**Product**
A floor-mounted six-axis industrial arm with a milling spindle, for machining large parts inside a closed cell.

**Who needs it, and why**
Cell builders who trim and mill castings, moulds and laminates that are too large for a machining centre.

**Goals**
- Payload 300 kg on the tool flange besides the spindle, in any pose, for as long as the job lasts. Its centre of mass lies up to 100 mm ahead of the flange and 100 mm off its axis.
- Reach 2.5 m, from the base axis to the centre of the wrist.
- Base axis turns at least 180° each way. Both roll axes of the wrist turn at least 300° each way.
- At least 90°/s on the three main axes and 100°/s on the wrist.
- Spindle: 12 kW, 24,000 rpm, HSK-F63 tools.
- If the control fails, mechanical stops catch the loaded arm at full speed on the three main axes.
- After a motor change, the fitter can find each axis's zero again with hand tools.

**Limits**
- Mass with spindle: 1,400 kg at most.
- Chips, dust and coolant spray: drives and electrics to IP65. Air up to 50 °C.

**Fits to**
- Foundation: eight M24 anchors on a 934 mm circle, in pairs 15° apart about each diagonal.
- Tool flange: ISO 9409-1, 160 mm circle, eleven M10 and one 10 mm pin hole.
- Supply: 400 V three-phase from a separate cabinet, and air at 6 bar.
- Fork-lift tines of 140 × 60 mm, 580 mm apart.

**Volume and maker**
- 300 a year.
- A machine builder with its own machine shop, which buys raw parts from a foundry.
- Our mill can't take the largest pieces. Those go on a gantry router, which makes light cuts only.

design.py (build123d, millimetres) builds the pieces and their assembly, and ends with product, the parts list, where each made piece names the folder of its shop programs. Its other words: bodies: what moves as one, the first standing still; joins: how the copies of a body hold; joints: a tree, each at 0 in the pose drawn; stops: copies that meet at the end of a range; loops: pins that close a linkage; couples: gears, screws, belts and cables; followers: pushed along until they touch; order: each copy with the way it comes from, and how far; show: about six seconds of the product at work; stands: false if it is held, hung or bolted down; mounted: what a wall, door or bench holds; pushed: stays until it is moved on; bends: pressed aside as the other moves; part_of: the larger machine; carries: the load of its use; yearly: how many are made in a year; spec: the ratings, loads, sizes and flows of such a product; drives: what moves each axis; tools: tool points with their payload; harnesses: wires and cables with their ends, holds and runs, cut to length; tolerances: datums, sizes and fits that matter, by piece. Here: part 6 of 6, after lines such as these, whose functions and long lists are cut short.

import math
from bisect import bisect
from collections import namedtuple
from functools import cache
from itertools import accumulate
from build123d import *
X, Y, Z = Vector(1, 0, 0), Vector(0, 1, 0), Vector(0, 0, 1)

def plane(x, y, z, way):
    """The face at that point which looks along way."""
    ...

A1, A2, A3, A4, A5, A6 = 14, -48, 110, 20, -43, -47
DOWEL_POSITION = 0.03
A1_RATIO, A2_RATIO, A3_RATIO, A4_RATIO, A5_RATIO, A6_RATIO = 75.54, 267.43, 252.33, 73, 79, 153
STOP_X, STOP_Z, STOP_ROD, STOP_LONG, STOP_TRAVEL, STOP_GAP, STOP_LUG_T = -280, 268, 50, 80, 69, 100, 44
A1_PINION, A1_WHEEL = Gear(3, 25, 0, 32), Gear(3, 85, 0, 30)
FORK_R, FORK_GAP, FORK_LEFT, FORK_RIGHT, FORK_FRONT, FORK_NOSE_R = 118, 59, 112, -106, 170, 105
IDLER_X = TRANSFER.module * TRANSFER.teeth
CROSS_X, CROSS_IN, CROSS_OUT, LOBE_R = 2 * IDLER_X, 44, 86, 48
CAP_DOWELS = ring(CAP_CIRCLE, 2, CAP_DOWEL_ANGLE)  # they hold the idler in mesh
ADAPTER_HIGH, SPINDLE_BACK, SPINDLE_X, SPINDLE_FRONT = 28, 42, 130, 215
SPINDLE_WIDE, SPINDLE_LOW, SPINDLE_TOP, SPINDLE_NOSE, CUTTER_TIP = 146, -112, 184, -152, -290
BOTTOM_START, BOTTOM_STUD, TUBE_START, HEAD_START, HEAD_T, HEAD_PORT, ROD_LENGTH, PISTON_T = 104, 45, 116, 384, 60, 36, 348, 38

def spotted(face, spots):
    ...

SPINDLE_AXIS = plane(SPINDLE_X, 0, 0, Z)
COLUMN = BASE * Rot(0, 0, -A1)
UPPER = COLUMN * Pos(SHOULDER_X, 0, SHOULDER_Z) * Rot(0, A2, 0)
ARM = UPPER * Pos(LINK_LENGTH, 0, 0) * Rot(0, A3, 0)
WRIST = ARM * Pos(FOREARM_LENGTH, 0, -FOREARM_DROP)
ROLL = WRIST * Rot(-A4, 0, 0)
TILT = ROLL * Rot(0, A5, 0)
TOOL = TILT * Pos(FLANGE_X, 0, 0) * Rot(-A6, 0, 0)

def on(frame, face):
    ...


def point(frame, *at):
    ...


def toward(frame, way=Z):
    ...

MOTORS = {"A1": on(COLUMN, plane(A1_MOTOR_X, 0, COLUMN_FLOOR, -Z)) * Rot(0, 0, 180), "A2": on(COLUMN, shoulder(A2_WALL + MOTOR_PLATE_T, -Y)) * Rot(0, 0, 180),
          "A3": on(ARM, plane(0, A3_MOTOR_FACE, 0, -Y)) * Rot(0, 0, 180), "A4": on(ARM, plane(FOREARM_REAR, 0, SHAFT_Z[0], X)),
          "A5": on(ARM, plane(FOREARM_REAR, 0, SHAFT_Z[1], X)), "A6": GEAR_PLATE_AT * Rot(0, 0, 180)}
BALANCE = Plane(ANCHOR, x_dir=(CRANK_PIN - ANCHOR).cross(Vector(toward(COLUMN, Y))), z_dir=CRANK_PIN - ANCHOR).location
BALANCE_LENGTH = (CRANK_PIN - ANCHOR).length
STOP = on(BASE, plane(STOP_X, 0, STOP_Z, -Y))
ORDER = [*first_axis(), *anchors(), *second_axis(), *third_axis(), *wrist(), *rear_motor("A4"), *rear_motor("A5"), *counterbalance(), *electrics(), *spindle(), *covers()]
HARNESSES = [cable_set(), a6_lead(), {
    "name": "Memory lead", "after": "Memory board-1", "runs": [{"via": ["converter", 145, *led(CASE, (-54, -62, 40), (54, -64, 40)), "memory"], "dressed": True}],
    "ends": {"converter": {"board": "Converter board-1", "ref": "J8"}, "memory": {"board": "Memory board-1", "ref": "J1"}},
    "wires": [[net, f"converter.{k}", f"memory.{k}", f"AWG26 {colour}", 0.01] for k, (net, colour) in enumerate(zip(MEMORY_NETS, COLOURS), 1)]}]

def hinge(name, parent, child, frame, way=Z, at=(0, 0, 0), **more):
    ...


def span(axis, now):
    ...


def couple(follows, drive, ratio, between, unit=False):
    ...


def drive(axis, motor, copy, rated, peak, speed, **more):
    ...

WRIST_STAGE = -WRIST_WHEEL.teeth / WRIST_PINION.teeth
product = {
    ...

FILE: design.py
    "joints": [
        hinge("A1", "base", "column", COLUMN, -Z, (0, 0, 300), range=span("A1", A1)),
        hinge("A2", "column", "link arm", UPPER, Y, (0, -70, 0), range=span("A2", A2)),
        hinge("A3", "link arm", "forearm", ARM, Y, (0, -120, 0), range=span("A3", A3)),
        hinge("A4", "forearm", "neck", ROLL, -X, (-285, 0, 0), range=span("A4", A4)),
        hinge("A5", "neck", "fork", TILT, Y, (0, 100, 0), range=span("A5", A5)),
        hinge("A6", "fork", "flange", TILT, -X, (190, 0, 0), range=span("A6", A6)),
        hinge("spindle", "flange", "spindle", on(TOOL, SPINDLE_AXIS)),
        hinge("A1 input", "column", "A1 input", COLUMN, Z, (0, 0, 340)),
        *[hinge(f"{axis} rotor", "column" if axis < "A3" else "forearm", f"{axis} rotor", at, Z, (0, 0, -12)) for axis, at in MOTORS.items()],
        hinge("A4 input", "forearm", "A4 input", WRIST, X, (-310, 0, 0)),
        # The A5 tube, the A5 input and the first cross shaft have their bearings in the neck; each is hinged on the link that its turns are counted from
        hinge("A5 tube", "forearm", "A5 tube", WRIST, X, (-218, 0, 0)),
        hinge("A5 input", "fork", "A5 input", ROLL, Y, (0, 120, 0)),
        hinge("A6 input", "fork", "A6 input", TILT, X, (172, 0, 0)),
        hinge("A6 second cross shaft", "fork", "A6 second cross shaft", TILT, -Y, (CROSS_X, -65, 0)),
        hinge("A6 idler", "fork", "A6 idler", TILT, -Y, (IDLER_X, -103, 0)),
        hinge("A6 first cross shaft", "fork", "A6 first cross shaft", TILT, -Y, (0, -65, 0)),
        hinge("balance swing", "column", "cylinder", BALANCE, Y),
        {"name": "balance stroke", "type": "slide", "on": "cylinder", "moves": "rod", "at": point(BALANCE, 0, 0, HEAD_START + HEAD_T), "axis": toward(BALANCE)},
        {"name": "A1 stop", "type": "slide", "on": "base", "moves": "A1 stop", "at": point(STOP), "axis": toward(STOP), "range": [-STOP_TRAVEL, STOP_TRAVEL]}],
    "stops": [{"joint": "A1 stop", "at": side * STOP_TRAVEL, "between": ["Stop block-1", f"Stop buffer-{k}"]} for k, side in ((1, -1), (2, 1))],
    "followers": [{"joint": "A1 stop", "between": ["Stop block-1", "Stop dog-1"], "pushed": True}],
    "bends": [["Bellows-1", "Bellows end-1"], ["Bellows-1", "Balance eye-2"]],
    "loops": [{"between": ["rod", "link arm"], "at": point(BALANCE, 0, 0, BALANCE_LENGTH), "axis": toward(BALANCE, Y)}],
    "couples": [  # each rotor follows one axis; A4 also turns the drives of A5 and A6, and A5 that of A6, by about a hundredth
        couple("A1 input", "A1", A1_RATIO, ["A1 input gear-1", "A1 reducer crankshaft-1"], True),
        couple("A1 rotor", "A1 input", A1_WHEEL.teeth / A1_PINION.teeth, ["A1 pinion-1", "A1 wheel-1"]),
        couple("A2 rotor", "A2", -A2_RATIO, ["A2 input gear-1", "A2 reducer crankshaft-1"], True),
        couple("A3 rotor", "A3", A3_RATIO, ["A3 input gear-1", "A3 reducer crankshaft-1"], True),
        couple("A4 input", "A4", -A4_RATIO, ["A4 input gear-1", "A4 reducer crankshaft-1"], True),
        couple("A4 rotor", "A4 input", WRIST_STAGE, ["A4 pinion-1", "A4 wheel-1"]),
        couple("A5 input", "A5", -A5_RATIO - 1, ["A5 input gear-1", "A5 reducer crankshaft-1"], True),
        couple("A5 tube", "A5 input", A5_RATIO / (A5_RATIO + 1), ["Large mitre gear-2", "Large mitre gear-1"]),  # 1:1, less the fork's own turn
        couple("A5 rotor", "A5 tube", WRIST_STAGE, ["A5 pinion-1", "A5 wheel-1"]),
        couple("A6 input", "A6", -A6_RATIO, ["A6 input gear-1", "A6 reducer crankshaft-1"], True),
        couple("A6 second cross shaft", "A6 input", -1, ["Small mitre gear-4", "Small mitre gear-3"]),
        couple("A6 idler", "A6 second cross shaft", -1, ["Idler gear-1", "Transfer gear-2"]),
        couple("A6 first cross shaft", "A6 idler", -1, ["Transfer gear-1", "Idler gear-1"]),
        couple("A6 rotor", "A6 first cross shaft", 1, ["Small mitre gear-1", "Small mitre gear-2"])],
    "drives": [
        drive("A1", "A1", 1, 5500, 13000, 105), drive("A2", "Main", 1, 7000, 17500, 101), drive("A3", "Main", 2, 4900, 12250, 107),
        drive("A4", "Wrist", 2, 1900, 4000, 122), drive("A5", "Wrist", 3, 2000, 4200, 113, **{"with": "A4"}), drive("A6", "Wrist", 1, 1250, 3000, 175, **{"with": "A5"}),
        {"joint": "spindle", "by": ["Spindle stator-1", "Spindle shaft-1"], "rated": 9.5, "peak": 12, "speed": 144000}],
    "tools": [{"on": "Tool flange-1", "at": point(TOOL, SPINDLE_X, 0, CUTTER_TIP), "payload_kg": 300}],
    "carries": [{"on": ["Tool flange-1"], "newtons": 2940}],
    "harnesses": HARNESSES,
    # Each pair of pin holes is reamed in one set-up.
    "tolerances": {"Wrist fork": {"features": [{"at": point(place, 0, 0, -4), "position": DOWEL_POSITION} for place in spotted(plane(0, FORK_RIGHT, 0, -Y), CAP_DOWELS)]},
                   "Gear cap": {"features": [{"at": point(Pos(*spot), 0, 0, 4), "position": DOWEL_POSITION} for spot in CAP_DOWELS]}},
    "order": ORDER,
    "show": [
        {"move": {"A1": -8, "A2": 2, "A3": -6, "A4": 10, "A5": 12, "A6": 20, "spindle": 1080}, "seconds": 1.2, "steady": True},
        {"move": {"A1": -22, "A2": 4, "A3": -12, "A4": -20, "A5": -10, "A6": 47, "spindle": 2160}, "seconds": 1.2, "steady": True},
        {"move": {"A1": -50, "A2": -28, "A3": -30, "A4": 60, "A5": 113, "A6": 140, "spindle": 3600}, "seconds": 1.8},
        {"move": {"A1": 0, "A2": 0, "A3": 0, "A4": 0, "A5": 0, "A6": 0, "spindle": 5040}, "seconds": 1.8}],
    "stands": False,
    "mounted": ["Base-1"],
    "part_of": "robot milling cell",  # its foundation takes the anchor bolts
    # Every gear case, motor, socket and box is sealed; base, column and link arm hold only cables, and drain.
    "spec": {"grams": 1160000, "volts": 400, "ip": 65, "mates": [["Tool flange-1", "PCD 160"]],  # 1120 kg, and about 40 kg for the spindle and its supply
             "loads": [{"in": "Cylinder tube-1", "bar": 350}]}}
